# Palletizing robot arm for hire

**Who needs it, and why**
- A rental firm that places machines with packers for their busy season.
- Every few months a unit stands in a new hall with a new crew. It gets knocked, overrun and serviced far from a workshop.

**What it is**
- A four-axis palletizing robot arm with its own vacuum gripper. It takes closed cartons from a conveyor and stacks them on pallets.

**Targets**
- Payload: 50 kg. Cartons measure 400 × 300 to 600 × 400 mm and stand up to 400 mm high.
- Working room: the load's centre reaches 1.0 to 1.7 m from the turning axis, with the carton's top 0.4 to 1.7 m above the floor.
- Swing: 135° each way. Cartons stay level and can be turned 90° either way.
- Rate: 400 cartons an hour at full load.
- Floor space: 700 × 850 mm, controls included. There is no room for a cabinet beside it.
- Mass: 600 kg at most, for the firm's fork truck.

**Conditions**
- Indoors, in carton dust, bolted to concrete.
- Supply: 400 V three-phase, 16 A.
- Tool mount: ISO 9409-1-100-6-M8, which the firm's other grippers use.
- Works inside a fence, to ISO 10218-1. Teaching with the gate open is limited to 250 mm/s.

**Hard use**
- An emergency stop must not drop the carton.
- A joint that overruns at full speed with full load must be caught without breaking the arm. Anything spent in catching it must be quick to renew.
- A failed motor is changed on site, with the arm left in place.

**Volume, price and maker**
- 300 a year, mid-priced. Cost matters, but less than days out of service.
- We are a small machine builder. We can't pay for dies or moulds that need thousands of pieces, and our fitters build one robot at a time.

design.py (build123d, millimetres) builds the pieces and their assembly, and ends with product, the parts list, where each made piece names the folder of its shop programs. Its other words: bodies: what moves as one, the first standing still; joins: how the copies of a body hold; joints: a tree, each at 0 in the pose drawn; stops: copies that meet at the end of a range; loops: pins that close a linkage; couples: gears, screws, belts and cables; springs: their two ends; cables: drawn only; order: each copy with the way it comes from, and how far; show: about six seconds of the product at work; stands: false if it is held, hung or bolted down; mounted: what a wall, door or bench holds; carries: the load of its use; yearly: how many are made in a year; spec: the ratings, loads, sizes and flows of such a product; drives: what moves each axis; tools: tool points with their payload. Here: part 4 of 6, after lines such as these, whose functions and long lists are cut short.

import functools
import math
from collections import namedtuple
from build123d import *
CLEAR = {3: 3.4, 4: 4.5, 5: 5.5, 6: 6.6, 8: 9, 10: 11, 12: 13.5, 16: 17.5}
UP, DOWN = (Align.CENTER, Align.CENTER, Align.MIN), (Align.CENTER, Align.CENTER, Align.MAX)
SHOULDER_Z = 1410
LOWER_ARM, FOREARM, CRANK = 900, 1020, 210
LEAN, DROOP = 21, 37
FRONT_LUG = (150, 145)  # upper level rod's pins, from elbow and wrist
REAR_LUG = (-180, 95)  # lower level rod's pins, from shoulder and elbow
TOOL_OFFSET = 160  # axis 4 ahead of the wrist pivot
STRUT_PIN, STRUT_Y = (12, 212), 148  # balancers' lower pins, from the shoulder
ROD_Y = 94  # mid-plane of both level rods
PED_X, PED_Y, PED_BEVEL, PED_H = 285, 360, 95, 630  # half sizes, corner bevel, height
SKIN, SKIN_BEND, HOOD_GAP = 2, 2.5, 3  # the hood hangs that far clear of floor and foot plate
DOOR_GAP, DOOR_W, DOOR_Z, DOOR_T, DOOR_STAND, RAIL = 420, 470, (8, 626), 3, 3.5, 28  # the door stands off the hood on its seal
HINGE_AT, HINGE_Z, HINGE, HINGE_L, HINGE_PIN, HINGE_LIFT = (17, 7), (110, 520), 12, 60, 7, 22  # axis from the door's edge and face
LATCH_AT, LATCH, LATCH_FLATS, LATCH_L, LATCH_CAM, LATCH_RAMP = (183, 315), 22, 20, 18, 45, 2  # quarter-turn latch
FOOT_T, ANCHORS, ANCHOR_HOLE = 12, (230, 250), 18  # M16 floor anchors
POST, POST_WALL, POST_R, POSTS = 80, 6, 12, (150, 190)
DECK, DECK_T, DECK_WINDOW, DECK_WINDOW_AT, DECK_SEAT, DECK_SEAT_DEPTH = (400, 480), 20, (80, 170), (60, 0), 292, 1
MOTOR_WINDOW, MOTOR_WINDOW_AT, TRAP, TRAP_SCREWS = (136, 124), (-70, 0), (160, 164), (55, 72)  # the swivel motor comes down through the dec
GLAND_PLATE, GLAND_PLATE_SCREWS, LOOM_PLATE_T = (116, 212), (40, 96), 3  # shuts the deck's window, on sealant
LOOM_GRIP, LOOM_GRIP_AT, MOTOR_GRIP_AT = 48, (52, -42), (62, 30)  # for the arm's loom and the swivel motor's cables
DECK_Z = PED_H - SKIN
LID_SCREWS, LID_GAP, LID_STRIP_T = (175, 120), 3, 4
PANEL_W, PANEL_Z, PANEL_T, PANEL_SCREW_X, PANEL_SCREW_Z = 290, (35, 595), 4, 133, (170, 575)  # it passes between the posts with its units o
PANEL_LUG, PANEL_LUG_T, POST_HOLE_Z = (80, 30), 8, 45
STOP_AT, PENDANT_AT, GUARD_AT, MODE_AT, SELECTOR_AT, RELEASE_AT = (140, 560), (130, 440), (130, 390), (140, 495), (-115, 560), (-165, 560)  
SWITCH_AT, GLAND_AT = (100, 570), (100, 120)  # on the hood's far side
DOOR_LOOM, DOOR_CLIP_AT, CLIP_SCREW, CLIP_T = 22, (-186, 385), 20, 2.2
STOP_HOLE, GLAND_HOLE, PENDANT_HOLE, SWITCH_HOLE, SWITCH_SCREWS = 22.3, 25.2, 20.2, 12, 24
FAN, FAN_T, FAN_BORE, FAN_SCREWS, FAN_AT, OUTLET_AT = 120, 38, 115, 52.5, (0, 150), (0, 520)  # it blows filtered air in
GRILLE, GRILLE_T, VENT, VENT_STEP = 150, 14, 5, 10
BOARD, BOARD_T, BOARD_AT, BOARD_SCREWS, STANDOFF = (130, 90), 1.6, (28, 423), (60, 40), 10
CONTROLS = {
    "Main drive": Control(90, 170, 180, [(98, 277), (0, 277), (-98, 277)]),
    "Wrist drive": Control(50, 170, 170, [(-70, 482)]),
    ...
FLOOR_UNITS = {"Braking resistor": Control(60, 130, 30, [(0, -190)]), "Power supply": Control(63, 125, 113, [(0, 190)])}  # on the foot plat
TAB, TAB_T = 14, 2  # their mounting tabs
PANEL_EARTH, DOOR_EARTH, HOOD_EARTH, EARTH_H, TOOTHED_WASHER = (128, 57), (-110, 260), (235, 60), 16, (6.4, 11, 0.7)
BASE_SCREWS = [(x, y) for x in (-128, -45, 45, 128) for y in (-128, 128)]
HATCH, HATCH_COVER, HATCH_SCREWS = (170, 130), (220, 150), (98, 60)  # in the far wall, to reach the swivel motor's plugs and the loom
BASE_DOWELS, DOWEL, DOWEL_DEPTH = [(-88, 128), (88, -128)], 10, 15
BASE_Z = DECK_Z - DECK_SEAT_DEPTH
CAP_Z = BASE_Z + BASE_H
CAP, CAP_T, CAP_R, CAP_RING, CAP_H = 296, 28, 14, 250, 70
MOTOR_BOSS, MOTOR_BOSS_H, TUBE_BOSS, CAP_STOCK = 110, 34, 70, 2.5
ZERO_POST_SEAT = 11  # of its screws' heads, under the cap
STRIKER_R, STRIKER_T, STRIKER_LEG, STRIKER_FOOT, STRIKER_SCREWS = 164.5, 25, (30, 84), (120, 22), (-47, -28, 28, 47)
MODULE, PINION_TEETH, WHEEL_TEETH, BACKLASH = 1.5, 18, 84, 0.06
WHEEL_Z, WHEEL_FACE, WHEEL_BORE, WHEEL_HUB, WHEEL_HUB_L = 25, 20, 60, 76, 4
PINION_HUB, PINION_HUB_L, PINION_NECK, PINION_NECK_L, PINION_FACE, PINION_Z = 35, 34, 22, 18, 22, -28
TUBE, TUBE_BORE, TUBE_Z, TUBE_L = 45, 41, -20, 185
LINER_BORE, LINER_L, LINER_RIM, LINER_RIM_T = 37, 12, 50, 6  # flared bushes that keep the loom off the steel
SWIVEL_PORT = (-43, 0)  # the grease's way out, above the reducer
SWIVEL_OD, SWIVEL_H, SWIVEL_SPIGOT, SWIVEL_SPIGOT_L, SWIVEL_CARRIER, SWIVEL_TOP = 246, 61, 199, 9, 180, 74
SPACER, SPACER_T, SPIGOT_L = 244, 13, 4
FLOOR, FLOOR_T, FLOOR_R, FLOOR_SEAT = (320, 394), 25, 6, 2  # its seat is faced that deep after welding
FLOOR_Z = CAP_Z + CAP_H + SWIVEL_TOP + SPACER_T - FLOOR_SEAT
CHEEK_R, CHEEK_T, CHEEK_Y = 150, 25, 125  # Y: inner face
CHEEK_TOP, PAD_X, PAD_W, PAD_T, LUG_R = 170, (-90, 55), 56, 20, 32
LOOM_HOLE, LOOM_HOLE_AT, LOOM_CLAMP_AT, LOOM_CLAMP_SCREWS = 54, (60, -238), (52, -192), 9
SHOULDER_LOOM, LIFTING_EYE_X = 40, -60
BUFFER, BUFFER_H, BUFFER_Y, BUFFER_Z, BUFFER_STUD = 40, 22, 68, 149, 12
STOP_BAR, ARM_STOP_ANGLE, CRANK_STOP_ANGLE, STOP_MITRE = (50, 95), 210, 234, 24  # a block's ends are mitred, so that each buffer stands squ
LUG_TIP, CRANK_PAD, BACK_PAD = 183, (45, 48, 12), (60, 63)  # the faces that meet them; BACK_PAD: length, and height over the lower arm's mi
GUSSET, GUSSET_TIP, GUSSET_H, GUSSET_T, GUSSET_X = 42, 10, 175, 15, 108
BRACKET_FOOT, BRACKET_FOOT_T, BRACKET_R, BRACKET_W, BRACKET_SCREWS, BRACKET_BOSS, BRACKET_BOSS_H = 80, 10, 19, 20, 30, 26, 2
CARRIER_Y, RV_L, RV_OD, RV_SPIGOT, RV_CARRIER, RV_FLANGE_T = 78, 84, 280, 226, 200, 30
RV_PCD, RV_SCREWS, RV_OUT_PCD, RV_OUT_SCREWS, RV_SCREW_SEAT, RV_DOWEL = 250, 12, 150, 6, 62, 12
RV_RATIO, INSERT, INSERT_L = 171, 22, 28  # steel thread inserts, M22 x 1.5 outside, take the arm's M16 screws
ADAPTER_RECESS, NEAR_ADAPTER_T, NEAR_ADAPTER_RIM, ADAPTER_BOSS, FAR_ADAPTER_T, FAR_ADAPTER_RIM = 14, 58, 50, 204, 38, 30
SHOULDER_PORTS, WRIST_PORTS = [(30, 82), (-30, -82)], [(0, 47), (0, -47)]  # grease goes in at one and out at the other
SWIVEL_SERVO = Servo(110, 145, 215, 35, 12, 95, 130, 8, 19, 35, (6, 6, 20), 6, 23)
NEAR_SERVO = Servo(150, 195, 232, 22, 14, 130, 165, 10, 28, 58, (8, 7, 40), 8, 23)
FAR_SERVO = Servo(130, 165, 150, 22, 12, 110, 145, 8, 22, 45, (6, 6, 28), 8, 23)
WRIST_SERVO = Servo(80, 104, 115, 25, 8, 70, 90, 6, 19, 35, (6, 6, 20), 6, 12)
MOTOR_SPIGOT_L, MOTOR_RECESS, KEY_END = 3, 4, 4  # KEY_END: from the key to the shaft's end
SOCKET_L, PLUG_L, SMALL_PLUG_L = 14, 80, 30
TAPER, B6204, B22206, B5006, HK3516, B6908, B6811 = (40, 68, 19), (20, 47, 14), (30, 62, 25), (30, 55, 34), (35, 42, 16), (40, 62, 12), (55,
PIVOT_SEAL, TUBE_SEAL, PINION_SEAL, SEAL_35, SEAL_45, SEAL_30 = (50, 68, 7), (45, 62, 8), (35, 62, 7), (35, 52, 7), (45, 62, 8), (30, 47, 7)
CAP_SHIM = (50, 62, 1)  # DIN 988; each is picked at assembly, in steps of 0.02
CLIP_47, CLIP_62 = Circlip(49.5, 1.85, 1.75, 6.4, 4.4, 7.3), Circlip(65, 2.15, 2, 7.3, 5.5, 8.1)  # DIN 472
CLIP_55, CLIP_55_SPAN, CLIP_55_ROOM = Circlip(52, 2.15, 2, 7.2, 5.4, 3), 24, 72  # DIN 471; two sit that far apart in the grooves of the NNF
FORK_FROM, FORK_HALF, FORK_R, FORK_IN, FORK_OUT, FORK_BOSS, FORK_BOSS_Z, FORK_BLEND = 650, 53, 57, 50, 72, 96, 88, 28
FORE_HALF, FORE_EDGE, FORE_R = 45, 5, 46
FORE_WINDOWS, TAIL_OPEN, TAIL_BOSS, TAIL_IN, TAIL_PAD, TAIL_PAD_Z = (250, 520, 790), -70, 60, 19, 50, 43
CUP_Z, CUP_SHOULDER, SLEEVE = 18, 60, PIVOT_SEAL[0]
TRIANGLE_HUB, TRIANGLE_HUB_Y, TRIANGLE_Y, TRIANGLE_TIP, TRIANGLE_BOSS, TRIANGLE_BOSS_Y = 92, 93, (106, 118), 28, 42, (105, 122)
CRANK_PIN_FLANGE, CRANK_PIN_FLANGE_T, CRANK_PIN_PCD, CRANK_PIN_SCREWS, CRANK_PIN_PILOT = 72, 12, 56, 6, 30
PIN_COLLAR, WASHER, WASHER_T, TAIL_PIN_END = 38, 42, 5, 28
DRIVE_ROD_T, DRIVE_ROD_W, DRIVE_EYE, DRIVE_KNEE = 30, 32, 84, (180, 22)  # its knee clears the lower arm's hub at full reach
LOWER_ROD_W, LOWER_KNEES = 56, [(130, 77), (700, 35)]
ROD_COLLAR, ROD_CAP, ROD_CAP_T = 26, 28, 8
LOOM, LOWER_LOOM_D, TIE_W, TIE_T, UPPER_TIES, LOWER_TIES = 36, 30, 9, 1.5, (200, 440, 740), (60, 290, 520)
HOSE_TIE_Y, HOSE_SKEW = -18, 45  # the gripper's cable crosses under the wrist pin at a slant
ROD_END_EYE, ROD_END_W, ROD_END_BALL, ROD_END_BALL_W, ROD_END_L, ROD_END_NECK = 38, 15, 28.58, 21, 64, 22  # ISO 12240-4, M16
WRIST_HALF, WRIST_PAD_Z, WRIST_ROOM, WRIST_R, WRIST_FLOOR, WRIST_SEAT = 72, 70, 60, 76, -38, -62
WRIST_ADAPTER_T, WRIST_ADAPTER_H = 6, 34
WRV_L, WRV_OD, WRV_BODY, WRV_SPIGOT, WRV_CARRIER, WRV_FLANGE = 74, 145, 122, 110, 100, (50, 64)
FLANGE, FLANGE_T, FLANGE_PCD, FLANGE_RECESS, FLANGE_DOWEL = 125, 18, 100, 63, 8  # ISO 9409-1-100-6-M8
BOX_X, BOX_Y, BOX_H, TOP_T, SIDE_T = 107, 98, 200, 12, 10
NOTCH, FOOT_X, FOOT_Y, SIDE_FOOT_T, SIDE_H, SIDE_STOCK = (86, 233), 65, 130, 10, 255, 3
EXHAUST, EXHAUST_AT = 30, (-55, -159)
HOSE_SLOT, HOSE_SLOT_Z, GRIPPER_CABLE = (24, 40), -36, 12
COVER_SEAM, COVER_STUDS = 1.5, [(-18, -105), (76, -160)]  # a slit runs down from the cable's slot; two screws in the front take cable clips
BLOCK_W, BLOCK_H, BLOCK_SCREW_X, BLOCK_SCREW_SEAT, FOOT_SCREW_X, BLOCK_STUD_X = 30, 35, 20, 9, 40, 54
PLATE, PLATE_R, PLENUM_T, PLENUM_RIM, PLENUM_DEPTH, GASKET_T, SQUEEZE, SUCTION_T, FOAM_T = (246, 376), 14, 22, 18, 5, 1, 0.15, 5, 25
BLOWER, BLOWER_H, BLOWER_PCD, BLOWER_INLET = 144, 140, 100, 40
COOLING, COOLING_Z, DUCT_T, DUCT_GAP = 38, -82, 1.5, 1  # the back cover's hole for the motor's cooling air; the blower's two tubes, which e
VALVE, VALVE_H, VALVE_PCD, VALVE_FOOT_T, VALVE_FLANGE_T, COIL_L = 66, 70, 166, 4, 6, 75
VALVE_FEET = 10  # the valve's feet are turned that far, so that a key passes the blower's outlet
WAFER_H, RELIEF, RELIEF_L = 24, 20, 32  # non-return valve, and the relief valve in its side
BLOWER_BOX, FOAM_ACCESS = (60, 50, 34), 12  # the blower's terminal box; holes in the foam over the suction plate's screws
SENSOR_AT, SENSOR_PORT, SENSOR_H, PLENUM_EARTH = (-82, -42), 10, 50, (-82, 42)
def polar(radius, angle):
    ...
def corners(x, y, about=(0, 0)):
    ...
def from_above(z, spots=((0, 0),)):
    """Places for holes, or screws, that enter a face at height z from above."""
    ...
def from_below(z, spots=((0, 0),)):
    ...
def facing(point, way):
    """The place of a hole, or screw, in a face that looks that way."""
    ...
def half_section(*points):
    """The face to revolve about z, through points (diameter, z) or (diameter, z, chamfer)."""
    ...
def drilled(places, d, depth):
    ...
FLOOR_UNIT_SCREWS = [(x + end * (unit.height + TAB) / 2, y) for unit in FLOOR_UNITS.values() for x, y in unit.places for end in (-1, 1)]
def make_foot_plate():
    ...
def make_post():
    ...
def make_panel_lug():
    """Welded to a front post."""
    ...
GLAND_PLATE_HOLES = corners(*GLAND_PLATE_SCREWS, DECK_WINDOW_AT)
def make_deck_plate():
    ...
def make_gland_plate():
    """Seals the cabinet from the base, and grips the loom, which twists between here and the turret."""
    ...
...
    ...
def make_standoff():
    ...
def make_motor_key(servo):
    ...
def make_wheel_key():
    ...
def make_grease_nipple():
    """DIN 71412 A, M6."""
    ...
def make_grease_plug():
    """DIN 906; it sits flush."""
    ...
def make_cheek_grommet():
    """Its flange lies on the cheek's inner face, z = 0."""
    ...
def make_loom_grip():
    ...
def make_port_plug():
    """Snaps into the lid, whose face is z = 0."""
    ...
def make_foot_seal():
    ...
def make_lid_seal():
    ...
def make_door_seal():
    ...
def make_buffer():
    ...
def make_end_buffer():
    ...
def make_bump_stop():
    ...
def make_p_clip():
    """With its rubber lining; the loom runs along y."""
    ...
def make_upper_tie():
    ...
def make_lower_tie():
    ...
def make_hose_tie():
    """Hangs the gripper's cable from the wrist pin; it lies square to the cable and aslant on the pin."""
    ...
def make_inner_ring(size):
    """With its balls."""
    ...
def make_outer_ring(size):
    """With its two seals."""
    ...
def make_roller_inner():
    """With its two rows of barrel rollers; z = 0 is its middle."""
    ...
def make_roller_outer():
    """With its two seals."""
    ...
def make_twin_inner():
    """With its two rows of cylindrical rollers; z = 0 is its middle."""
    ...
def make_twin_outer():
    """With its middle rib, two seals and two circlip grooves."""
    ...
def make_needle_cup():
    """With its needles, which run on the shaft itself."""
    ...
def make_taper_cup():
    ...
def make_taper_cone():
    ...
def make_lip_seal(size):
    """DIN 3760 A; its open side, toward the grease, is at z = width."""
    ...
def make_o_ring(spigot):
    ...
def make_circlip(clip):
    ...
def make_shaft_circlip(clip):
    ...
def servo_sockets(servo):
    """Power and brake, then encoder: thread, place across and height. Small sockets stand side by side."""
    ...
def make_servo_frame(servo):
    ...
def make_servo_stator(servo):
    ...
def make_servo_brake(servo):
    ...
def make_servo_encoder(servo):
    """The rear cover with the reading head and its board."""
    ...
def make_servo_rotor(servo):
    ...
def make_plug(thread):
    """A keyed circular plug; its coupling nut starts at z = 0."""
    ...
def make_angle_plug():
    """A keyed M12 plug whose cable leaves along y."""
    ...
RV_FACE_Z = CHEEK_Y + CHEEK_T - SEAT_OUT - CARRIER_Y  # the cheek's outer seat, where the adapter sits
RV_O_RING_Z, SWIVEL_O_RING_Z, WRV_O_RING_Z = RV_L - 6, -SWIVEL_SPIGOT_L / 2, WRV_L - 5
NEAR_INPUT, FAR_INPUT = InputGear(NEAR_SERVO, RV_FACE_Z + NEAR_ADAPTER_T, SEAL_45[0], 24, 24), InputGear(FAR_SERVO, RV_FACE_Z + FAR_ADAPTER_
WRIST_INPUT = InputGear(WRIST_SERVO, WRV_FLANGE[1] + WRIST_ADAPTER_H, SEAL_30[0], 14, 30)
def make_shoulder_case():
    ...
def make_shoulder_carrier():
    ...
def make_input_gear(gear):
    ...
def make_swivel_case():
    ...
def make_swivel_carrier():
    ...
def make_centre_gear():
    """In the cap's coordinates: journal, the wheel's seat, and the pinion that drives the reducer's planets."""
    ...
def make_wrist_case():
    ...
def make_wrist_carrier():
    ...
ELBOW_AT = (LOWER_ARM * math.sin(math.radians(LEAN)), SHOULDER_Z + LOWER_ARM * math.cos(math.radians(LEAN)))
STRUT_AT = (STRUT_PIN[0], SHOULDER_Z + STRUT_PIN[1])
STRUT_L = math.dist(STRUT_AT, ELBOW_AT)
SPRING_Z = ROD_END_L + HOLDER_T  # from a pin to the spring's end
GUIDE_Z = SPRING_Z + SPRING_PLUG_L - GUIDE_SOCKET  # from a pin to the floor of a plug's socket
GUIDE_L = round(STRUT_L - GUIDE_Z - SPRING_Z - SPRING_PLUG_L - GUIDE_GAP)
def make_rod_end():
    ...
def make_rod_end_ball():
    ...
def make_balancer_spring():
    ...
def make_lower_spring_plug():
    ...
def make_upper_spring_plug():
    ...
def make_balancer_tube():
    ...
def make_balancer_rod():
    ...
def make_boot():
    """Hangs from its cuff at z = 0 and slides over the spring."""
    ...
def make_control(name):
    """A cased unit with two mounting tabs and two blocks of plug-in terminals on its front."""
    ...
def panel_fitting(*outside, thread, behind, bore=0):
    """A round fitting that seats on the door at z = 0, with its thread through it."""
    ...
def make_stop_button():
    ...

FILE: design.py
def make_key_selector():
    with BuildPart() as selector:
        add(panel_fitting((29.5, 0), (29.5, 11), (22, 11), (22, 16, 1), thread=22, behind=47))
        with Locations((0, 0, 16)):  # its key
            Box(2, 20, 22, align=UP)
    return selector.part


def make_release_button():
    return panel_fitting((29.5, 0), (29.5, 13), (23, 13), (23, 11), thread=22, behind=47)


def make_mains_gland():
    return panel_fitting((33, 0), (33, 7), (26, 7), (26, 12), (33, 12), (33, 30, 6), thread=25, behind=10, bore=16)


def make_door_socket():
    return panel_fitting((26, 0), (26, 3), (20, 3), (20, 16, 1), thread=20, behind=16)


def hinge_half(low, fin):
    """Half a barrel along z, with the fin (x, y, width, depth) by which it is welded on."""
    with BuildPart() as half:
        with BuildSketch(Plane.XY.offset(low)):
            Circle(HINGE / 2)
            with Locations(fin[:2]):
                Rectangle(*fin[2:], align=(Align.MIN, Align.MIN))
        extrude(amount=HINGE_L / 2)
    return half.part


def make_hood_hinge():
    with BuildPart() as half:
        add(hinge_half(-HINGE_L / 2, (0, 0, HINGE_AT[1] + DOOR_T + DOOR_STAND, 5)))
        revolve(half_section((0, 0), (HINGE_PIN, 0), (HINGE_PIN, HINGE_LIFT, 1), (0, HINGE_LIFT)), Axis.Z)
    return half.part


def make_door_hinge():
    with BuildPart() as half:
        add(hinge_half(0, (0, -HINGE_AT[0] - 8, HINGE_AT[1], HINGE_AT[0] + 8)))
        drilled(from_below(0), HINGE_PIN + 0.1, HINGE_LIFT + 2)
    return half.part


def make_latch_barrel():
    with BuildPart() as barrel:
        add(panel_fitting((28, 0), (28, 7, 1), thread=LATCH, behind=LATCH_L, bore=12.1))
        with Locations(*from_above(0, [(0, way * (LATCH_FLATS + 4) / 2) for way in (-1, 1)])):
            Box(LATCH, 4, LATCH_L, align=DOWN, mode=Mode.SUBTRACT)
    return barrel.part


def make_latch_insert():
    """One square end takes the cabinet key, the other the cam."""
    with BuildPart() as insert:
        revolve(half_section((0, -LATCH_L - 0.1), (12, -LATCH_L - 0.1), (12, 7), (18, 7), (18, 9), (0, 9)), Axis.Z)
        with Locations((0, 0, -LATCH_L - 3)):
            Box(7, 7, LATCH_L + 19, align=UP)
        drilled(from_below(-LATCH_L - 3), 5, 10)
    return insert.part


def make_latch_cam():
    """Cranked forward to the back of the hood's flange; its ramps draw the door on to its seal."""
    root, tip, thick = -LATCH_L - 0.1, -DOOR_T - DOOR_STAND - SKIN - 0.1, 3
    with BuildPart() as cam:
        with BuildSketch(Plane.XZ):
            Polygon((-9, root), (20, root), (28, tip), (LATCH_CAM, tip), (LATCH_CAM, tip - thick), (30, tip - thick), (22, root - thick), (-9, root - thick), align=None)
        extrude(amount=9, both=True)
        with BuildSketch(Plane.YZ.offset(24)):
            for side in (-1, 1):
                Polygon(*[(side * 3, tip), (side * 9, tip - LATCH_RAMP), (side * 9, tip)][::side], align=None)
        extrude(amount=LATCH_CAM, mode=Mode.SUBTRACT)
        Box(7.05, 7.05, 4 * LATCH_L, mode=Mode.SUBTRACT)
    return cam.part


def make_switch_front():
    with BuildPart() as front:
        Box(64, 64, 6, align=UP)
        Cylinder(19, 14, align=UP)
        Box(12, 44, 32, align=UP)
        Cylinder(4, SKIN, align=DOWN)
        drilled(from_above(6, corners(SWITCH_SCREWS, SWITCH_SCREWS)), CLEAR[4], 6)
    return front.part


def make_switch_body():
    with BuildPart() as body:
        Box(58, 58, 48, align=DOWN)
        drilled(from_above(0, corners(SWITCH_SCREWS, SWITCH_SCREWS)), 4, 12)
    return body.part


def make_fan():
    with BuildPart() as fan:
        with BuildSketch():
            RectangleRounded(FAN, FAN, 6)
            Circle(FAN_BORE / 2, mode=Mode.SUBTRACT)
        extrude(amount=-FAN_T)
        Cylinder(27, FAN_T - 2, align=DOWN)
        for turn in (45, 135):  # struts
            Box(FAN_BORE + 2, 5, 4, rotation=(0, 0, turn), align=DOWN)
        with Locations(*[Rot(0, 0, 72 * k) * Pos(39, 0, -FAN_T / 2 - 2) * Rot(35, 0, 0) for k in range(5)]):
            Box(31, 36, 1.5)
        drilled(from_above(0, corners(FAN_SCREWS, FAN_SCREWS)), 4, 12)
    return fan.part


def make_filter_grille():
    with BuildPart() as grille:
        with BuildSketch():
            RectangleRounded(GRILLE, GRILLE, 8)
        extrude(amount=GRILLE_T)
        drilled(from_below(0), FAN_BORE + 3, GRILLE_T - 3)
        with BuildSketch():
            for row in range(-5, 6):
                with Locations((0, row * VENT_STEP)):
                    SlotOverall(round(2 * math.sqrt((FAN_BORE / 2 - 2) ** 2 - (row * VENT_STEP) ** 2)), VENT)
        extrude(amount=GRILLE_T, mode=Mode.SUBTRACT)
        drilled(from_above(GRILLE_T, corners(FAN_SCREWS, FAN_SCREWS)), CLEAR[4], GRILLE_T)
    return grille.part


BLOWER_SOCKET = facing((0, 0, BLOWER_H + BLOWER_BOX[2] / 2 + 3), (1, 0, 0))
BLOWER_Z = VALVE_H + WAFER_H - SIDE_H - BLOCK_H
BLOWER_DUCTS = [(facing((EXHAUST_AT[0], DUCT_GAP - SIDE_IN, EXHAUST_AT[1] - BLOWER_Z), (0, -1, 0)), EXHAUST + 2, SIDE_IN - DUCT_GAP),
                (facing((DUCT_GAP - BOX_X, 0, COOLING_Z - BLOWER_Z), (-1, 0, 0)), COOLING + 2, BOX_X / 2)]  # mouth, diameter, length


def make_blower():
    """Its hot air leaves by the near side's hole, and its motor draws cool air through the back cover. Its terminal box feeds the valve and the vacuum switch too."""
    with BuildPart() as blower:
        with Locations((0, 0, BLOWER_H)):
            Box(*BLOWER_BOX, align=(Align.MAX, Align.CENTER, Align.MIN))
        with Locations(BLOWER_SOCKET):
            Cylinder(8, SOCKET_L, align=UP)
        revolve(half_section((BLOWER_INLET, 0), (BLOWER, 0, 4), (BLOWER, 75, 4), (110, 75), (110, 92), (126, 92), (126, BLOWER_H, 8), (0, BLOWER_H), (0, 20), (BLOWER_INLET, 20)), Axis.Z)
        for mouth, d, length in BLOWER_DUCTS:
            with Locations(mouth):
                Cylinder(d / 2, length, align=DOWN)
            drilled([mouth], d - 2 * DUCT_T, length / 2)
        drilled(from_below(0, BLOWER_SCREWS), 6, 13)
    return blower.part


def make_release_valve():
    """Without current it joins plenum and blower; with current it opens both to the air."""
    neck = VALVE_H - VALVE_FLANGE_T
    with BuildPart() as valve:
        revolve(half_section((BLOWER_INLET, 0), (VALVE + 14, 0), (VALVE + 14, VALVE_FOOT_T), (VALVE, VALVE_FOOT_T), (VALVE, neck), (BLOWER_PCD + 16, neck), (BLOWER_PCD + 16, VALVE_H), (BLOWER_INLET, VALVE_H)), Axis.Z)
        with Locations(*[Rot(0, 0, VALVE_FEET + 120 * k) * Pos(VALVE_PCD / 2 - 20, 0) for k in range(3)]):
            Box(56, 20, VALVE_FOOT_T, align=UP)
        with Locations(facing((-COIL_L, 0, VALVE_H / 2), (1, 0, 0))):
            Cylinder(18, COIL_L - VALVE / 2 + 7, align=UP)
        drilled([facing((0, way * VALVE / 2, VALVE_H / 2), (0, way, 0)) for way in (-1, 1)], 30, 8)  # its two vents
        drilled(from_above(VALVE_FOOT_T, VALVE_SCREWS), CLEAR[6], VALVE_FOOT_T)
        drilled(from_above(VALVE_H, BLOWER_SCREWS), CLEAR[6], VALVE_FLANGE_T)
    return valve.part


RELIEF_PORT = facing((-BLOWER_PCD / 2 - 8, 0, WAFER_H / 2), (-1, 0, 0))


def make_non_return_valve():
    """Its flap keeps the vacuum in the pad when the blower stops; the side port opens above it. The flap is left out."""
    with BuildPart() as wafer:
        add(make_ring(BLOWER_INLET, BLOWER_PCD + 16, WAFER_H))
        drilled(from_above(WAFER_H, BLOWER_SCREWS), CLEAR[6], WAFER_H)
        drilled([RELIEF_PORT], RELIEF, 14)
        drilled([RELIEF_PORT], RELIEF - 6, BLOWER_PCD / 2)
    return wafer.part


def make_relief_valve():
    """Opens 8 kPa short of the blower's shut-off vacuum, so that 30 m3/h of cooling air pass when a tight load covers every cell."""
    return panel_fitting((RELIEF + 4, 0), (RELIEF + 4, RELIEF_L, 2), thread=RELIEF, behind=12)


def make_vacuum_switch():
    with BuildPart() as switch:
        revolve(half_section((3, -8), (SENSOR_PORT, -8), (SENSOR_PORT, 0), (16, 0), (16, 10), (24, 10), (24, SENSOR_H, 2), (0, SENSOR_H), (0, 8), (3, 8)), Axis.Z)
    return switch.part


# ================================================================ places
def upright(point, turn=0):
    """A frame in the arm's plane: x turned up from forward, z toward the near side."""
    return Location(Plane.XZ) * Pos(*point) * Rot(0, 0, turn)


def moved(point, by):
    return point[0] + by[0], point[1] + by[1]


def lift(z):
    return Pos(0, 0, z)


def each(frame, places):
    return [frame * place for place in places]


def both(frame, z):
    """Two places that look outward, z to each side of a link's mid-plane: near, then far."""
    return [frame * lift(z), frame * FLIP * lift(z)]


FLIP = Rot(180, 0, 0)
SHOULDER_AT = (0, SHOULDER_Z)
WRIST_AT = moved(ELBOW_AT, polar(FOREARM, -DROOP))
TAIL = polar(CRANK, 180 - DROOP)
SHOULDER, ELBOW, WRIST = upright(SHOULDER_AT), upright(ELBOW_AT), upright(WRIST_AT)
ARM, FORE, CRANK_ARM = upright(SHOULDER_AT, 90 - LEAN), upright(ELBOW_AT, -DROOP), upright(SHOULDER_AT, 180 - DROOP)
DRIVE_ROD, LOWER_ROD, UPPER_ROD = upright(moved(SHOULDER_AT, TAIL), 90 - LEAN), upright(moved(SHOULDER_AT, REAR_LUG), 90 - LEAN) * lift(-ROD_Y), upright(moved(ELBOW_AT, FRONT_LUG), -DROOP) * lift(-ROD_Y)
LOWER_LEG = LOWER_ROD * Plane(origin=LOWER_KNEES[0], x_dir=Vector(LOWER_KNEES[1]) - Vector(LOWER_KNEES[0]), z_dir=(0, 0, 1)).location
DRIVE_EYES = [DRIVE_ROD, DRIVE_ROD * Pos(LOWER_ARM, 0)]
ROD_EYES = [LOWER_ROD, LOWER_ROD * Pos(LOWER_ARM, 0), UPPER_ROD, UPPER_ROD * Pos(FOREARM, 0)]  # at turret, triangle, triangle, wrist
ROD_BEARINGS = [eye * lift(ROD_Y - ROD_BEARING_Y) for eye in ROD_EYES]
PIN_CAPS = [place * lift(B6204[2]) for place in ROD_BEARINGS[:3]] + [ROD_BEARINGS[3] * FLIP]  # on the bearings
PIN_CAPS += [place * FLIP * lift(sum(pin)) for place, pin in zip(ROD_BEARINGS, (TURRET_PIN, TRIANGLE_PIN, TRIANGLE_PIN))] + [ROD_BEARINGS[3] * lift(B6204[2] + sum(WRIST_PIN))]
PIN_CAPS += both(ELBOW, EYE_Z + ROD_END_BALL_W)  # on the balancers' balls
WASHERS = [DRIVE_ROD * lift(B5006[2] / 2), DRIVE_EYES[1] * lift(TAIL_PAD_Z)]
NEAR, FAR = SHOULDER * lift(CARRIER_Y), SHOULDER * Rot(0, 180, 0) * lift(CARRIER_Y)
CARRIERS = [NEAR * Rot(0, 0, 90 - LEAN), FAR * Rot(0, 0, DROOP)]
CAP_AT, TURRET = lift(CAP_Z), lift(FLOOR_Z)
SPACER_AT, STRIKER = TURRET * lift(FLOOR_SEAT - SPACER_T), TURRET * STRIKER_AT * Plane.YZ.location
SWIVEL, CENTRE = CAP_AT * lift(CAP_H), CAP_AT * Rot(0, 0, 180 / WHEEL_TEETH)
SWIVEL_SHAFT = CAP_AT * Pos(*MOTOR_AT, -MOTOR_BOSS_H) * FLIP
SWIVEL_MOTOR, NEAR_MOTOR, FAR_MOTOR = SWIVEL_SHAFT * Rot(0, 0, 90), NEAR * lift(NEAR_INPUT.face), FAR * lift(FAR_INPUT.face)
AXIS_4 = Pos(WRIST_AT[0] + TOOL_OFFSET, 0, WRIST_AT[1])
WRV = AXIS_4 * lift(WRIST_SEAT - WRIST_ADAPTER_T - WRV_FLANGE[1])
WRIST_SHAFT = WRV * lift(WRIST_INPUT.face)
WRIST_MOTOR = WRIST_SHAFT * Rot(0, 0, -90)
TOOL = WRV * lift(-FLANGE_T)
PLENUM = TOOL * lift(-SIDE_H - BLOCK_H - PLENUM_T)
SUCTION = PLENUM * lift(SQUEEZE - GASKET_T - SUCTION_T)
BLOCKS = [PLENUM * Rot(0, 0, turn) * Pos(0, -BLOCK_Y, PLENUM_T) for turn in (0, 180)]
BACK = TOOL * Plane(origin=(-BOX_X, 0, 0), x_dir=(0, -1, 0), z_dir=(-1, 0, 0)).location
WALLS = [TURRET * Rot(0, 0, turn) * Plane(origin=(CHEEK_R, 0, FLOOR_T), x_dir=(0, 1, 0), z_dir=(1, 0, 0)).location for turn in (0, 180)]
STOP_BLOCKS = [SHOULDER * ARM_STOP * lift(CHEEK_Y) * FLIP, SHOULDER * BACK_STOP * lift(CHEEK_Y) * FLIP, SHOULDER * CRANK_STOP * lift(-CHEEK_Y)]
BUFFERS = [WALLS[0] * Pos(y, BUFFER_Z) for y in (-BUFFER_Y, BUFFER_Y)]
END_BUFFERS = [STOP_BLOCKS[k] * STOP_SEATS[side] for k, side in ((0, -1), (1, 1), (2, 1), (2, -1))]
CRANK_PADS = [CRANK_ARM * Rot(0, 0, CRANK_STOP_ANGLE + side * STOP_MITRE - angle) * Pos(LUG_TIP - CRANK_PAD[0] / 2, 0, CRANK_PAD[1] / 2 - CARRIER_Y) * Rot(side * 90, 0, 0) for side, angle in ((1, CRANK_LUG), (-1, CRANK_NOTCH))]
BUMP_STOPS = each(STRIKER, STRIKER_BUMPS) + each(ARM, ARM_BUMP_PLACES)
PAD_Z = SHOULDER_Z + CHEEK_TOP + PAD_T
STRUT_WAY = Vector(ELBOW_AT[0] - STRUT_AT[0], 0, ELBOW_AT[1] - STRUT_AT[1]).normalized()
STRUTS = [Plane(origin=(STRUT_AT[0], way * STRUT_Y, STRUT_AT[1]), x_dir=(STRUT_WAY.Z, 0, -STRUT_WAY.X), z_dir=STRUT_WAY).location for way in (-1, 1)]
ROD_ENDS = [place for strut in STRUTS for place in (strut * FLIP, strut * lift(STRUT_L))]
PANEL = Plane(origin=(POSTS[0] + POST / 2 - PANEL_T, 0, 0), x_dir=(0, -1, 0), z_dir=(-1, 0, 0)).location
DOOR_FRAME = Plane(origin=(-PED_X, 0, 0), x_dir=(0, -1, 0), z_dir=(-1, 0, 0)).location
DOOR = DOOR_FRAME * lift(DOOR_STAND + DOOR_T)
TRAP_AT, GLAND_PLATE_AT, HATCH_AT = Pos(*MOTOR_WINDOW_AT, DECK_Z - DECK_T) * FLIP, lift(BASE_Z), lift(BASE_Z) * HATCH_FACE
HINGES = [Pos(DOOR.position.X - HINGE_AT[1], DOOR_W / 2 + HINGE_AT[0], z) for z in HINGE_Z]
DOOR_LATCH, HOOD_STUD = DOOR * Pos(*LATCH_AT), DOOR_FRAME * Pos(*HOOD_EARTH, -SKIN) * FLIP
EARTH_POINTS = [PANEL * Pos(*PANEL_EARTH), DOOR * Pos(*DOOR_EARTH, -DOOR_T) * FLIP, facing((-POSTS[0] - POST / 2, -POSTS[1], POST_HOLE_Z), (-1, 0, 0)), PLENUM * Pos(*PLENUM_EARTH, PLENUM_T)]
P_CLIPS = [DOOR * Pos(*DOOR_CLIP_AT, -DOOR_T) * FLIP, Plane((-POSTS[0] - POST / 2, POSTS[1], POST_HOLE_Z + CLIP_SCREW), (0, 0, -1), (-1, 0, 0)).location]
GREASE_PLUGS = [CAP_AT * CAP_DRAIN, *each(NEAR_MOTOR, from_above(0, SHOULDER_PORTS)), *each(FAR_MOTOR, from_above(0, SHOULDER_PORTS)), *each(WRIST_SHAFT, from_above(0, WRIST_PORTS)), SPACER_AT * Pos(*SWIVEL_PORT, SPACER_T + SPIGOT_L)]
VALVE_AT, FRONT_SLOT = PLENUM * lift(PLENUM_T), TOOL * Plane(origin=(COVER_X, 0, HOSE_SLOT_Z), x_dir=(0, 1, 0), z_dir=(1, 0, 0)).location
WAFER_AT, BLOWER_AT = VALVE_AT * lift(VALVE_H), VALVE_AT * lift(VALVE_H + WAFER_H)
GRIPPER_PLUG, STUD_PLACES = BLOWER_AT * BLOWER_SOCKET * lift(SOCKET_L - 9), [FRONT_SLOT * Pos(y, z - HOSE_SLOT_Z) for y, z in COVER_STUDS]
MOTORS = [(SWIVEL_MOTOR, SWIVEL_SERVO), (NEAR_MOTOR, NEAR_SERVO), (FAR_MOTOR, FAR_SERVO), (WRIST_MOTOR, WRIST_SERVO)]
POWER_PLUGS, ENCODER_PLUGS = ([motor * Plane.XZ.offset(servo.frame / 2 + SOCKET_L - 9).location * Pos(*servo_sockets(servo)[k][1:]) for motor, servo in MOTORS] for k in (0, 1))
HOSE_TIE = Plane(origin=(WRIST * Pos(*FRONT_LUG, -HOSE_TIE_Y)).position, x_dir=(0, 1, 0), z_dir=(-1, 0, 0)).location * Rot(0, -HOSE_SKEW, 0)


def input_seal(gear, seal):
    return lift(gear.face - MOTOR_RECESS - 2) * FLIP


def control_places(name):
    if name in FLOOR_UNITS:
        return [Pos(x, y, FOOT_T) * Rot(0, 0, 90) for x, y in FLOOR_UNITS[name].places]
    return [PANEL * Pos(x, z) for x, z in CONTROLS[name].places]


def controls(name):
    return copies(make_control(name), control_places(name))


def copies(piece, places):
    return [place * piece for place in places]


if __name__ == "__main__":
    assembly = Compound(children=[
        make_foot_plate(),  # Foot plate-1
        lift(HOOD_GAP) * make_foot_seal(),  # Foot seal-1
        *controls("Braking resistor"),  # Braking resistor
        *controls("Power supply"),  # Power supply
        *copies(make_button_screw(4, 10), from_above(FOOT_T + TAB_T, FLOOR_UNIT_SCREWS)),  # Floor unit screw
        *copies(make_post(), from_above(FOOT_T, corners(*POSTS))),  # Post
        lift(DECK_Z) * make_deck_plate(),  # Deck plate-1
        *copies(make_panel_lug(), [PANEL * Pos(x, z, -PANEL_T) * Rot(0, 0, 180 * (x < 0)) for x, z in PANEL_SCREWS]),  # Panel lug
        TRAP_AT * make_motor_trap(),  # Motor trap-1
        *copies(make_button_screw(6, 12), each(TRAP_AT, from_above(LOOM_PLATE_T, corners(*TRAP_SCREWS)))),  # Trap screw
        make_pedestal_shell(),  # Pedestal shell-1
        lift(DECK_Z) * make_pedestal_lid(),  # Pedestal lid-1
        *copies(make_door_rail(), [DOOR_FRAME * Pos(0, z) for z in (HOOD_GAP + RAIL / 2, DECK_Z - RAIL / 2)]),  # Door rail
        *copies(make_port_plug(), from_above(PED_H, corners(*ANCHORS))),  # Port plug
        lift(BASE_Z) * make_lid_seal(),  # Lid seal-1
        *copies(make_button_screw(6, 16), from_above(PED_H, corners(*LID_SCREWS))),  # Lid screw
        HOOD_STUD * make_earth_stud(0),  # Hood earth stud-1
        *copies(make_hood_hinge(), HINGES),  # Hood hinge
        *copies(make_door_hinge(), HINGES),  # Door hinge
        DOOR * make_service_door(),  # Service door-1
        DOOR * Pos(0, (HOOD_GAP + DECK_Z) / 2, -DOOR_T) * FLIP * make_door_seal(),  # Door seal-1
        DOOR_LATCH * make_latch_barrel(),  # Latch barrel-1
        DOOR_LATCH * lift(-DOOR_T) * FLIP * make_nut(LATCH, 27, 6),  # Latch nut-1
        DOOR_LATCH * make_latch_insert(),  # Latch insert-1
        DOOR_LATCH * make_latch_cam(),  # Latch cam-1
        DOOR_LATCH * lift(-LATCH_L - 3.1) * FLIP * make_button_screw(5, 8),  # Latch screw-1
        DOOR * Pos(*STOP_AT) * make_stop_button(),  # Stop button-1

        DOOR * Pos(*STOP_AT, -DOOR_T) * FLIP * make_nut(22, 27, 6),  # Stop button nut-1
        DOOR * Pos(*MODE_AT) * make_key_selector(),  # Mode selector-1
        DOOR * Pos(*MODE_AT, -DOOR_T) * FLIP * make_nut(22, 27, 6),  # Mode selector nut-1
        DOOR * Pos(*SELECTOR_AT) * make_key_selector(),  # Brake selector-1
        DOOR * Pos(*SELECTOR_AT, -DOOR_T) * FLIP * make_nut(22, 27, 6),  # Brake selector nut-1
        DOOR * Pos(*RELEASE_AT) * make_release_button(),  # Release button-1
        DOOR * Pos(*RELEASE_AT, -DOOR_T) * FLIP * make_nut(22, 27, 6),  # Release button nut-1
        FAR_SIDE * Pos(*GLAND_AT) * make_mains_gland(),  # Mains gland-1
        FAR_SIDE * Pos(*GLAND_AT, -SKIN) * FLIP * make_nut(25, 32, 6),  # Gland nut-1
        DOOR * Pos(*PENDANT_AT) * make_door_socket(),  # Pendant socket-1
        DOOR * Pos(*PENDANT_AT, -DOOR_T) * FLIP * make_nut(20, 24, 4),  # Pendant socket nut-1
        DOOR * Pos(*GUARD_AT) * make_door_socket(),  # Guard socket-1
        DOOR * Pos(*GUARD_AT, -DOOR_T) * FLIP * make_nut(20, 24, 4),  # Guard socket nut-1
        FAR_SIDE * Pos(*SWITCH_AT) * make_switch_front(),  # Main switch knob-1
        FAR_SIDE * Pos(*SWITCH_AT, -SKIN) * make_switch_body(),  # Main switch-1
        *copies(make_button_screw(4, 16), each(FAR_SIDE, from_above(6, corners(SWITCH_SCREWS, SWITCH_SCREWS, SWITCH_AT)))),  # Switch screw
        DOOR * Pos(*FAN_AT, -DOOR_T) * make_fan(),  # Fan-1
        *copies(make_filter_grille(), each(DOOR, from_above(0, [FAN_AT, OUTLET_AT]))),  # Filter grille
        *copies(make_button_screw(4, 25), each(DOOR, from_above(GRILLE_T, corners(FAN_SCREWS, FAN_SCREWS, FAN_AT) + corners(FAN_SCREWS, FAN_SCREWS, OUTLET_AT)))),  # Fan screw
        *copies(make_toothed_washer(), EARTH_POINTS),  # Toothed washer
        *copies(make_earth_stud(), [place * lift(TOOTHED_WASHER[2]) for place in EARTH_POINTS]),  # Earth stud
        *copies(make_nut(6, 10, 5.2), [place * FLIP * lift(sheet) for place, sheet in zip(EARTH_POINTS, (PANEL_T, DOOR_T))]),  # Earth nut
        *copies(make_p_clip(), P_CLIPS),  # P-clip
        *copies(make_button_screw(6, 16), [P_CLIPS[0] * Pos(CLIP_SCREW, 0, -DOOR_T) * FLIP, P_CLIPS[1] * Pos(CLIP_SCREW, 0, CLIP_T)]),  # Clip screw
        P_CLIPS[0] * Pos(CLIP_SCREW, 0, CLIP_T) * make_lock_nut(6, 10, 5.2, 7),  # Clip nut-1
        PANEL * make_control_panel(),  # Control panel-1
        *copies(make_button_screw(6, 10), each(PANEL, from_above(0, PANEL_SCREWS))),  # Panel screw
        *controls("Main drive"),  # Main drive
        *controls("Wrist drive"),  # Wrist drive
        *controls("Motion controller"),  # Motion controller
        *controls("Safety relay"),  # Safety relay
        *controls("Breaker"),  # Breaker
        *controls("Mains filter"),  # Mains filter
        *controls("Contactor"),  # Contactor
        *controls("Blower breaker"),  # Blower breaker
        *controls("Gripper terminals"),  # Gripper terminals
        *copies(make_button_screw(4, 6), each(PANEL, from_above(TAB_T, CONTROL_SCREWS))),  # Control screw
        *copies(make_standoff(), each(PANEL, from_above(0, corners(*BOARD_SCREWS, BOARD_AT)))),  # Standoff
        PANEL * Pos(*BOARD_AT, STANDOFF) * make_brake_board(),  # Brake board-1
        *copies(make_button_screw(3, 6), each(PANEL, from_above(STANDOFF + BOARD_T, corners(*BOARD_SCREWS, BOARD_AT)))),  # Board screw

        lift(BASE_Z) * make_base(),  # Base-1
        *copies(make_dowel(DOWEL, 26), from_above(BASE_Z - 12, BASE_DOWELS) + from_above(CAP_Z - 14, BASE_DOWELS)),  # Base dowel
        *copies(make_cap_screw(12, 35), from_below(DECK_Z - DECK_T, BASE_SCREWS)),  # Base screw
        GLAND_PLATE_AT * make_gland_plate(),  # Gland plate-1
        *copies(make_loom_grip(), each(GLAND_PLATE_AT, from_above(0, [LOOM_GRIP_AT, MOTOR_GRIP_AT]))),  # Loom grip
        *copies(make_button_screw(6, 12), each(GLAND_PLATE_AT, from_above(LOOM_PLATE_T, GLAND_PLATE_HOLES))),  # Gland plate screw
        HATCH_AT * make_hatch_cover(),  # Hatch cover-1
        *copies(make_button_screw(6, 12), each(HATCH_AT, from_above(LOOM_PLATE_T, corners(*HATCH_SCREWS)))),  # Hatch screw
        CAP_AT * make_base_cap(),  # Base cap-1
        CAP_AT * CAP_NIPPLE * make_grease_nipple(),  # Grease nipple-1
        *copies(make_grease_plug(), GREASE_PLUGS),  # Grease plug
        *copies(make_cap_screw(10, 45), from_above(CAP_Z + CAP_T, BASE_SCREWS)),  # Base cap screw
        CAP_AT * ZERO_AT * lift(CAP_T) * make_zero_post(),  # Zero post-1
        *copies(make_cap_screw(10, 30), from_below(CAP_Z + ZERO_POST_SEAT, POST_SCREWS)),  # Zero post screw
        CAP_AT * lift(TUBE_Z) * make_cable_tube(),  # Cable tube-1
        *copies(make_tube_liner(), [CAP_AT * lift(LINER_RIM_T - MOTOR_BOSS_H) * FLIP, CAP_AT * lift(TUBE_Z + TUBE_L)]),  # Tube liner
        CAP_AT * lift(CENTRE_BEARING_Z) * make_outer_ring(B6811),  # Centre bearing outer-1
        CAP_AT * lift(CENTRE_BEARING_Z) * make_inner_ring(B6811),  # Centre bearing inner-1
        SWIVEL * make_swivel_case(),  # Swivel reducer case-1
        SWIVEL * make_swivel_carrier(),  # Swivel reducer carrier-1
        SWIVEL * lift(SWIVEL_O_RING_Z) * make_o_ring(SWIVEL_SPIGOT),  # Swivel O-ring-1
        *copies(make_cap_screw(10, 80), each(SWIVEL, from_above(SWIVEL_H, SWIVEL_RING))),  # Swivel ring screw
        CENTRE * make_centre_gear(),  # Centre gear-1
        CENTRE * make_wheel_key(),  # Wheel key-1
        CENTRE * lift(WHEEL_Z) * make_swivel_wheel(),  # Swivel wheel-1
        SWIVEL_MOTOR * make_servo_frame(SWIVEL_SERVO),  # Swivel motor frame-1
        SWIVEL_MOTOR * make_servo_stator(SWIVEL_SERVO),  # Swivel motor stator-1
        SWIVEL_MOTOR * make_servo_brake(SWIVEL_SERVO),  # Swivel motor brake-1
        SWIVEL_MOTOR * make_servo_encoder(SWIVEL_SERVO),  # Swivel motor encoder-1
        SWIVEL_SHAFT * make_servo_rotor(SWIVEL_SERVO),  # Swivel motor rotor-1
        SWIVEL_SHAFT * make_motor_key(SWIVEL_SERVO),  # Swivel motor key-1
        CAP_AT * Pos(*MOTOR_AT, PINION_Z) * make_swivel_pinion(),  # Swivel pinion-1
        CAP_AT * Pos(*MOTOR_AT, PINION_Z + PINION_L) * make_cap_screw(6, 60),  # Swivel pinion screw-1
        SWIVEL_SHAFT * lift(-MOTOR_RECESS - 12 + PINION_SEAL[2]) * FLIP * make_lip_seal(PINION_SEAL),  # Pinion seal-1
        CAP_AT * Pos(*MOTOR_AT, PINION_BEARING_Z) * make_needle_cup(),  # Pinion bearing-1
        *copies(make_cap_screw(8, 25), each(SWIVEL_MOTOR, from_above(SWIVEL_SERVO.flange, motor_screws(SWIVEL_SERVO)))),  # Swivel motor screw

        SPACER_AT * make_turret_spacer(),  # Turret spacer-1
        SPACER_AT * lift(TUBE_SEAL[2] - SPIGOT_L) * FLIP * make_lip_seal(TUBE_SEAL),  # Tube seal-1
        TURRET * make_turret_floor(),  # Turret floor-1
        TURRET * Pos(*SWIVEL_DOWEL_AT, FLOOR_T - 45) * make_dowel(DOWEL, 45),  # Turret dowel-1
        *copies(make_cap_screw(12, 60), each(TURRET, from_above(FLOOR_T, SWIVEL_OUT_RING))),  # Turret screw
        STRIKER * make_striker(),  # Striker-1
        *copies(make_cap_screw(12, 35), each(TURRET, from_below(-STRIKER_FOOT[1], FLOOR_SCREWS))),  # Striker screw
        *copies(make_bump_stop(), BUMP_STOPS),  # Bump stop
        *copies(make_stop_block(), STOP_BLOCKS),  # Stop block
        *copies(make_cheek_rim(), both(SHOULDER, CHEEK_Y + CHEEK_T)),  # Cheek rim
        SHOULDER * lift(CHEEK_Y) * make_near_cheek(),  # Near cheek-1
        SHOULDER * lift(-CHEEK_Y) * make_far_cheek(),  # Far cheek-1
        WALLS[0] * make_turret_wall(),  # Turret wall-1
        WALLS[1] * make_rear_wall(),  # Rear wall-1
        *copies(make_gusset(), [Plane((x, y, FLOOR_Z + FLOOR_T), (0, y, 0), (y, 0, 0)).location for x, y in corners(GUSSET_X, CHEEK_Y + CHEEK_T)]),  # Gusset
        *copies(make_cheek_pad(), [Pos(0, -CHEEK_Y, PAD_Z - PAD_T / 2) * FLIP, Pos(0, CHEEK_Y, PAD_Z - PAD_T / 2)]),  # Cheek pad
        *copies(make_cap_screw(10, 12), from_above(PAD_Z, [(LIFTING_EYE_X, way * (CHEEK_Y + LIFTING_EYE[1])) for way in (-1, 1)])),  # Eye hole screw
        *copies(make_buffer(), BUFFERS),  # Buffer
        *copies(make_end_buffer(), END_BUFFERS),  # End buffer
        *copies(make_loom_clamp(), [SHOULDER * Pos(*LOOM_CLAMP_AT, z) for z in (CHEEK_Y + CHEEK_T, -CHEEK_Y - CHEEK_T - LOOM_PLATE_T)]),  # Loom clamp
        *copies(make_cheek_grommet(), both(SHOULDER * Pos(*LOOM_HOLE_AT), CHEEK_Y)),  # Cheek grommet
        *copies(make_cap_screw(6, 12), each(SHOULDER, from_above(CHEEK_Y + CHEEK_T + LOOM_PLATE_T, CLAMP_SCREWS) + from_below(-CHEEK_Y - CHEEK_T - LOOM_PLATE_T, CLAMP_SCREWS))),  # Loom clamp screw
        *copies(make_strut_bracket(), [SHOULDER * Pos(*STRUT_PIN) * Rot(0, turn, 0) * lift(BRACKET_Y) for turn in (0, 180)]),  # Strut bracket
        *copies(make_cap_screw(10, 25), from_above(PAD_Z + BRACKET_FOOT_T, corners(BRACKET_SCREWS, BRACKET_Y, (STRUT_PIN[0], 0)))),  # Bracket screw

        *copies(make_shoulder_case(), [NEAR, FAR]),  # Shoulder reducer case
        *copies(make_shoulder_carrier(), CARRIERS),  # Shoulder reducer carrier
        *copies(make_o_ring(RV_SPIGOT), [side * lift(RV_O_RING_Z) for side in (NEAR, FAR)]),  # Shoulder O-ring
        *copies(make_pull_dowel(), [carrier * place for carrier in CARRIERS for place in from_above(-18, RV_DOWELS)]),  # Carrier dowel
        *copies(make_cap_screw(16, 90), each(CARRIERS[0], from_above(RV_SCREW_SEAT, RV_OUT_RING))),  # Arm screw
        *copies(make_cap_screw(16, 80), each(CARRIERS[1], from_above(RV_SCREW_SEAT, RV_OUT_RING))),  # Crank screw
        NEAR * lift(RV_FACE_Z) * make_near_adapter(),  # Near adapter-1
        FAR * lift(RV_FACE_Z) * make_far_adapter(),  # Far adapter-1
        NEAR * input_seal(NEAR_INPUT, SEAL_45) * make_lip_seal(SEAL_45),  # Seal 45-1
        FAR * input_seal(FAR_INPUT, SEAL_35) * make_lip_seal(SEAL_35),  # Seal 35-1
        *copies(make_cap_screw(10, 100), each(NEAR, from_above(RV_FACE_Z + NEAR_ADAPTER_RIM, RV_RING))),  # Near ring screw
        *copies(make_cap_screw(10, 80), each(FAR, from_above(RV_FACE_Z + FAR_ADAPTER_RIM, RV_RING))),  # Far ring screw
        NEAR_MOTOR * make_servo_frame(NEAR_SERVO),  # Arm motor frame-1
        NEAR_MOTOR * make_servo_stator(NEAR_SERVO),  # Arm motor stator-1
        NEAR_MOTOR * make_servo_brake(NEAR_SERVO),  # Arm motor brake-1
        NEAR_MOTOR * make_servo_encoder(NEAR_SERVO),  # Arm motor encoder-1
        NEAR_MOTOR * make_servo_rotor(NEAR_SERVO),  # Arm motor rotor-1
        NEAR_MOTOR * make_motor_key(NEAR_SERVO),  # Arm motor key-1
        NEAR * make_input_gear(NEAR_INPUT),  # Arm input gear-1
        NEAR * lift(NEAR_INPUT.end) * FLIP * make_cap_screw(8, 65),  # Arm gear screw-1
        *copies(make_cap_screw(10, 30), each(NEAR_MOTOR, from_above(NEAR_SERVO.flange, motor_screws(NEAR_SERVO)))),  # Arm motor screw
        FAR_MOTOR * make_servo_frame(FAR_SERVO),  # Crank motor frame-1
        FAR_MOTOR * make_servo_stator(FAR_SERVO),  # Crank motor stator-1
        FAR_MOTOR * make_servo_brake(FAR_SERVO),  # Crank motor brake-1
        FAR_MOTOR * make_servo_encoder(FAR_SERVO),  # Crank motor encoder-1
        FAR_MOTOR * make_servo_rotor(FAR_SERVO),  # Crank motor rotor-1
        FAR_MOTOR * make_motor_key(FAR_SERVO),  # Crank motor key-1
        FAR * make_input_gear(FAR_INPUT),  # Crank input gear-1
        FAR * lift(FAR_INPUT.end) * FLIP * make_cap_screw(8, 55),  # Crank gear screw-1
        *copies(make_cap_screw(8, 25), each(FAR_MOTOR, from_above(FAR_SERVO.flange, motor_screws(FAR_SERVO)))),  # Crank motor screw
        *copies(make_plug(23), POWER_PLUGS[:3]),  # Power plug
        POWER_PLUGS[3] * make_angle_plug(),  # Wrist power plug-1
        *copies(make_plug(12), ENCODER_PLUGS[:3]),  # Encoder plug
        ENCODER_PLUGS[3] * make_angle_plug(),  # Wrist encoder plug-1

        ARM * make_lower_arm(),  # Lower arm-1
        ARM * HUB_SCREW * make_button_screw(5, 8),  # Hub screw-1
        *copies(make_ring(16, INSERT, INSERT_L), each(ARM, from_above(CARRIER_Y - INSERT_L, RV_OUT_RING))),  # Thread insert
        CRANK_ARM * lift(-CARRIER_Y) * make_crank(),  # Crank-1
        *copies(make_crank_pad(), CRANK_PADS),  # Crank pad
        CRANK_ARM * Pos(CRANK, 0, -CRANK_FACE) * make_crank_pin(),  # Crank pin-1
        *copies(make_cap_screw(8, 30), each(CRANK_ARM, from_above(CRANK_PIN_FLANGE_T - CRANK_FACE, CRANK_PIN_RING))),  # Crank pin screw
        *copies(make_outer_ring(B6908), [ELBOW * lift(-TRIANGLE_HUB_Y - B6908[2]), ELBOW * lift(-TRIANGLE_BOSS_Y[1])]),  # Bearing 6908 outer
        *copies(make_inner_ring(B6908), [ELBOW * lift(-TRIANGLE_HUB_Y - B6908[2]), ELBOW * lift(-TRIANGLE_BOSS_Y[1])]),  # Bearing 6908 inner
        DRIVE_ROD * lift(bearing_sink(DRIVE_ROD_T, B22206)) * make_drive_rod(),  # Drive rod-1
        DRIVE_EYES[0] * make_twin_outer(),  # Bearing 5006 outer-1
        DRIVE_EYES[0] * make_twin_inner(),  # Bearing 5006 inner-1
        *copies(make_shaft_circlip(CLIP_55), both(DRIVE_EYES[0], CLIP_55_SPAN / 2 + 0.05)),  # Circlip 55
        DRIVE_EYES[1] * make_roller_outer(),  # Bearing 22206 outer-1
        DRIVE_EYES[1] * make_roller_inner(),  # Bearing 22206 inner-1
        DRIVE_EYES[1] * lift(B22206[2] / 2 + 0.05) * make_circlip(CLIP_62),  # Circlip 62-1
        DRIVE_EYES[1] * make_tail_pin(),  # Tail pin-1
        DRIVE_EYES[1] * FLIP * make_tail_bush(),  # Tail bush-1
        *copies(make_pin_washer(), WASHERS),  # Pin washer
        WASHERS[0] * lift(WASHER_T) * make_button_screw(10, 25),  # Pin washer screw-1
        WASHERS[1] * lift(WASHER_T) * make_cap_screw(10, 90),  # Tail screw-1
        LOWER_ROD * make_lower_rod(),  # Lower rod-1
        UPPER_ROD * make_upper_rod(),  # Upper rod-1
        *copies(make_outer_ring(B6204), ROD_BEARINGS),  # Bearing 6204 outer
        *copies(make_inner_ring(B6204), ROD_BEARINGS),  # Bearing 6204 inner
        *copies(make_circlip(CLIP_47), [place * lift(B6204[2] + 0.05) for place in ROD_BEARINGS]),  # Circlip 47
        ROD_BEARINGS[0] * make_turret_pin(),  # Turret pin-1
        *copies(make_triangle_pin(), ROD_BEARINGS[1:3]),  # Triangle pin
        ROD_BEARINGS[3] * lift(B6204[2]) * FLIP * make_wrist_pin(),  # Wrist pin-1
        *copies(make_pin_cap(), PIN_CAPS),  # Pin cap
        *copies(make_sunk_screw(8, 20), [place * lift(ROD_CAP_T) for place in PIN_CAPS]),  # Pin cap screw
        *copies(make_lower_tie(), [LOWER_LEG * Pos(x, 0) for x in LOWER_TIES]),  # Lower loom tie
        *copies(make_upper_tie(), [UPPER_ROD * Pos(x, 0) for x in UPPER_TIES]),  # Upper loom tie
        HOSE_TIE * make_hose_tie(),  # Hose tie-1

        FORE * make_forearm(),  # Forearm-1
        *copies(make_taper_cup(), both(ELBOW, CUP_Z) + both(WRIST, CUP_Z)),  # Bearing 32008 cup
        *copies(make_taper_cone(), both(ELBOW, CUP_Z) + both(WRIST, CUP_Z)),  # Bearing 32008 cone
        *copies(make_cone_spacer(), [pivot * FLIP * lift(-CUP_Z) for pivot in (ELBOW, WRIST)]),  # Cone spacer
        *copies(make_ring(*CAP_SHIM), both(ELBOW, FORK_BOSS_Z) + both(WRIST, WRIST_PAD_Z)),  # Cap shim
        *copies(make_lip_seal(PIVOT_SEAL), [place * FLIP for place in both(ELBOW, FORE_HALF) + both(WRIST, FORE_HALF)]),  # Pivot seal
        ELBOW * make_elbow_shaft(),  # Elbow shaft-1
        ELBOW * make_elbow_cap(),  # Elbow cap-1
        ELBOW * FLIP * make_elbow_sleeve(),  # Elbow sleeve-1
        ELBOW * FLIP * make_elbow_end_cap(),  # Elbow end cap-1
        ELBOW * lift(-TRIANGLE_Y[1]) * make_triangle(),  # Triangle-1
        ELBOW * lift(B6908[2] - TRIANGLE_BOSS_Y[1]) * make_triangle_spacer(),  # Triangle spacer-1
        ELBOW * make_near_elbow_stud(),  # Near elbow stud-1

        ELBOW * FLIP * make_far_elbow_stud(),  # Far elbow stud-1
        *copies(make_balancer_spring(), [strut * lift(SPRING_Z) for strut in STRUTS]),  # Balancer spring
        *copies(make_lower_spring_plug(), [strut * lift(SPRING_Z) * FLIP for strut in STRUTS]),  # Lower spring plug
        *copies(make_upper_spring_plug(), [strut * lift(STRUT_L - SPRING_Z) for strut in STRUTS]),  # Upper spring plug
        *copies(make_balancer_tube(), [strut * lift(GUIDE_Z) for strut in STRUTS]),  # Balancer tube
        *copies(make_balancer_rod(), [strut * lift(STRUT_L - GUIDE_Z - GUIDE_L) for strut in STRUTS]),  # Balancer rod
        *copies(make_rod_end(), ROD_ENDS),  # Rod end
        *copies(make_rod_end_ball(), ROD_ENDS),  # Rod end ball
        *copies(make_boot(), [strut * lift(STRUT_L - SPRING_Z) for strut in STRUTS]),  # Boot
        *copies(make_cap_screw(16, 65), both(upright(STRUT_AT), BRACKET_Y + BRACKET_W / 2)),  # Strut screw
        *copies(make_lock_nut(16, 24, 14.8, 19.6), [place * FLIP for place in both(upright(STRUT_AT), EYE_Z)]),  # Strut nut

        WRIST * make_wrist_body(),  # Wrist body-1
        WRIST * make_wrist_shaft(),  # Wrist shaft-1
        *copies(make_wrist_cap(), both(WRIST, 0)),  # Wrist cap
        *copies(make_cap_screw(10, 30), both(WRIST, WRIST_CAP_SEAT)),  # Wrist cap screw
        WRV * lift(WRV_FLANGE[1]) * make_wrist_adapter(),  # Wrist adapter-1
        WRV * input_seal(WRIST_INPUT, SEAL_30) * make_lip_seal(SEAL_30),  # Seal 30-1
        WRV * make_wrist_case(),  # Wrist reducer case-1
        WRV * make_wrist_carrier(),  # Wrist reducer carrier-1
        WRV * lift(WRV_O_RING_Z) * make_o_ring(WRV_SPIGOT),  # Wrist O-ring-1
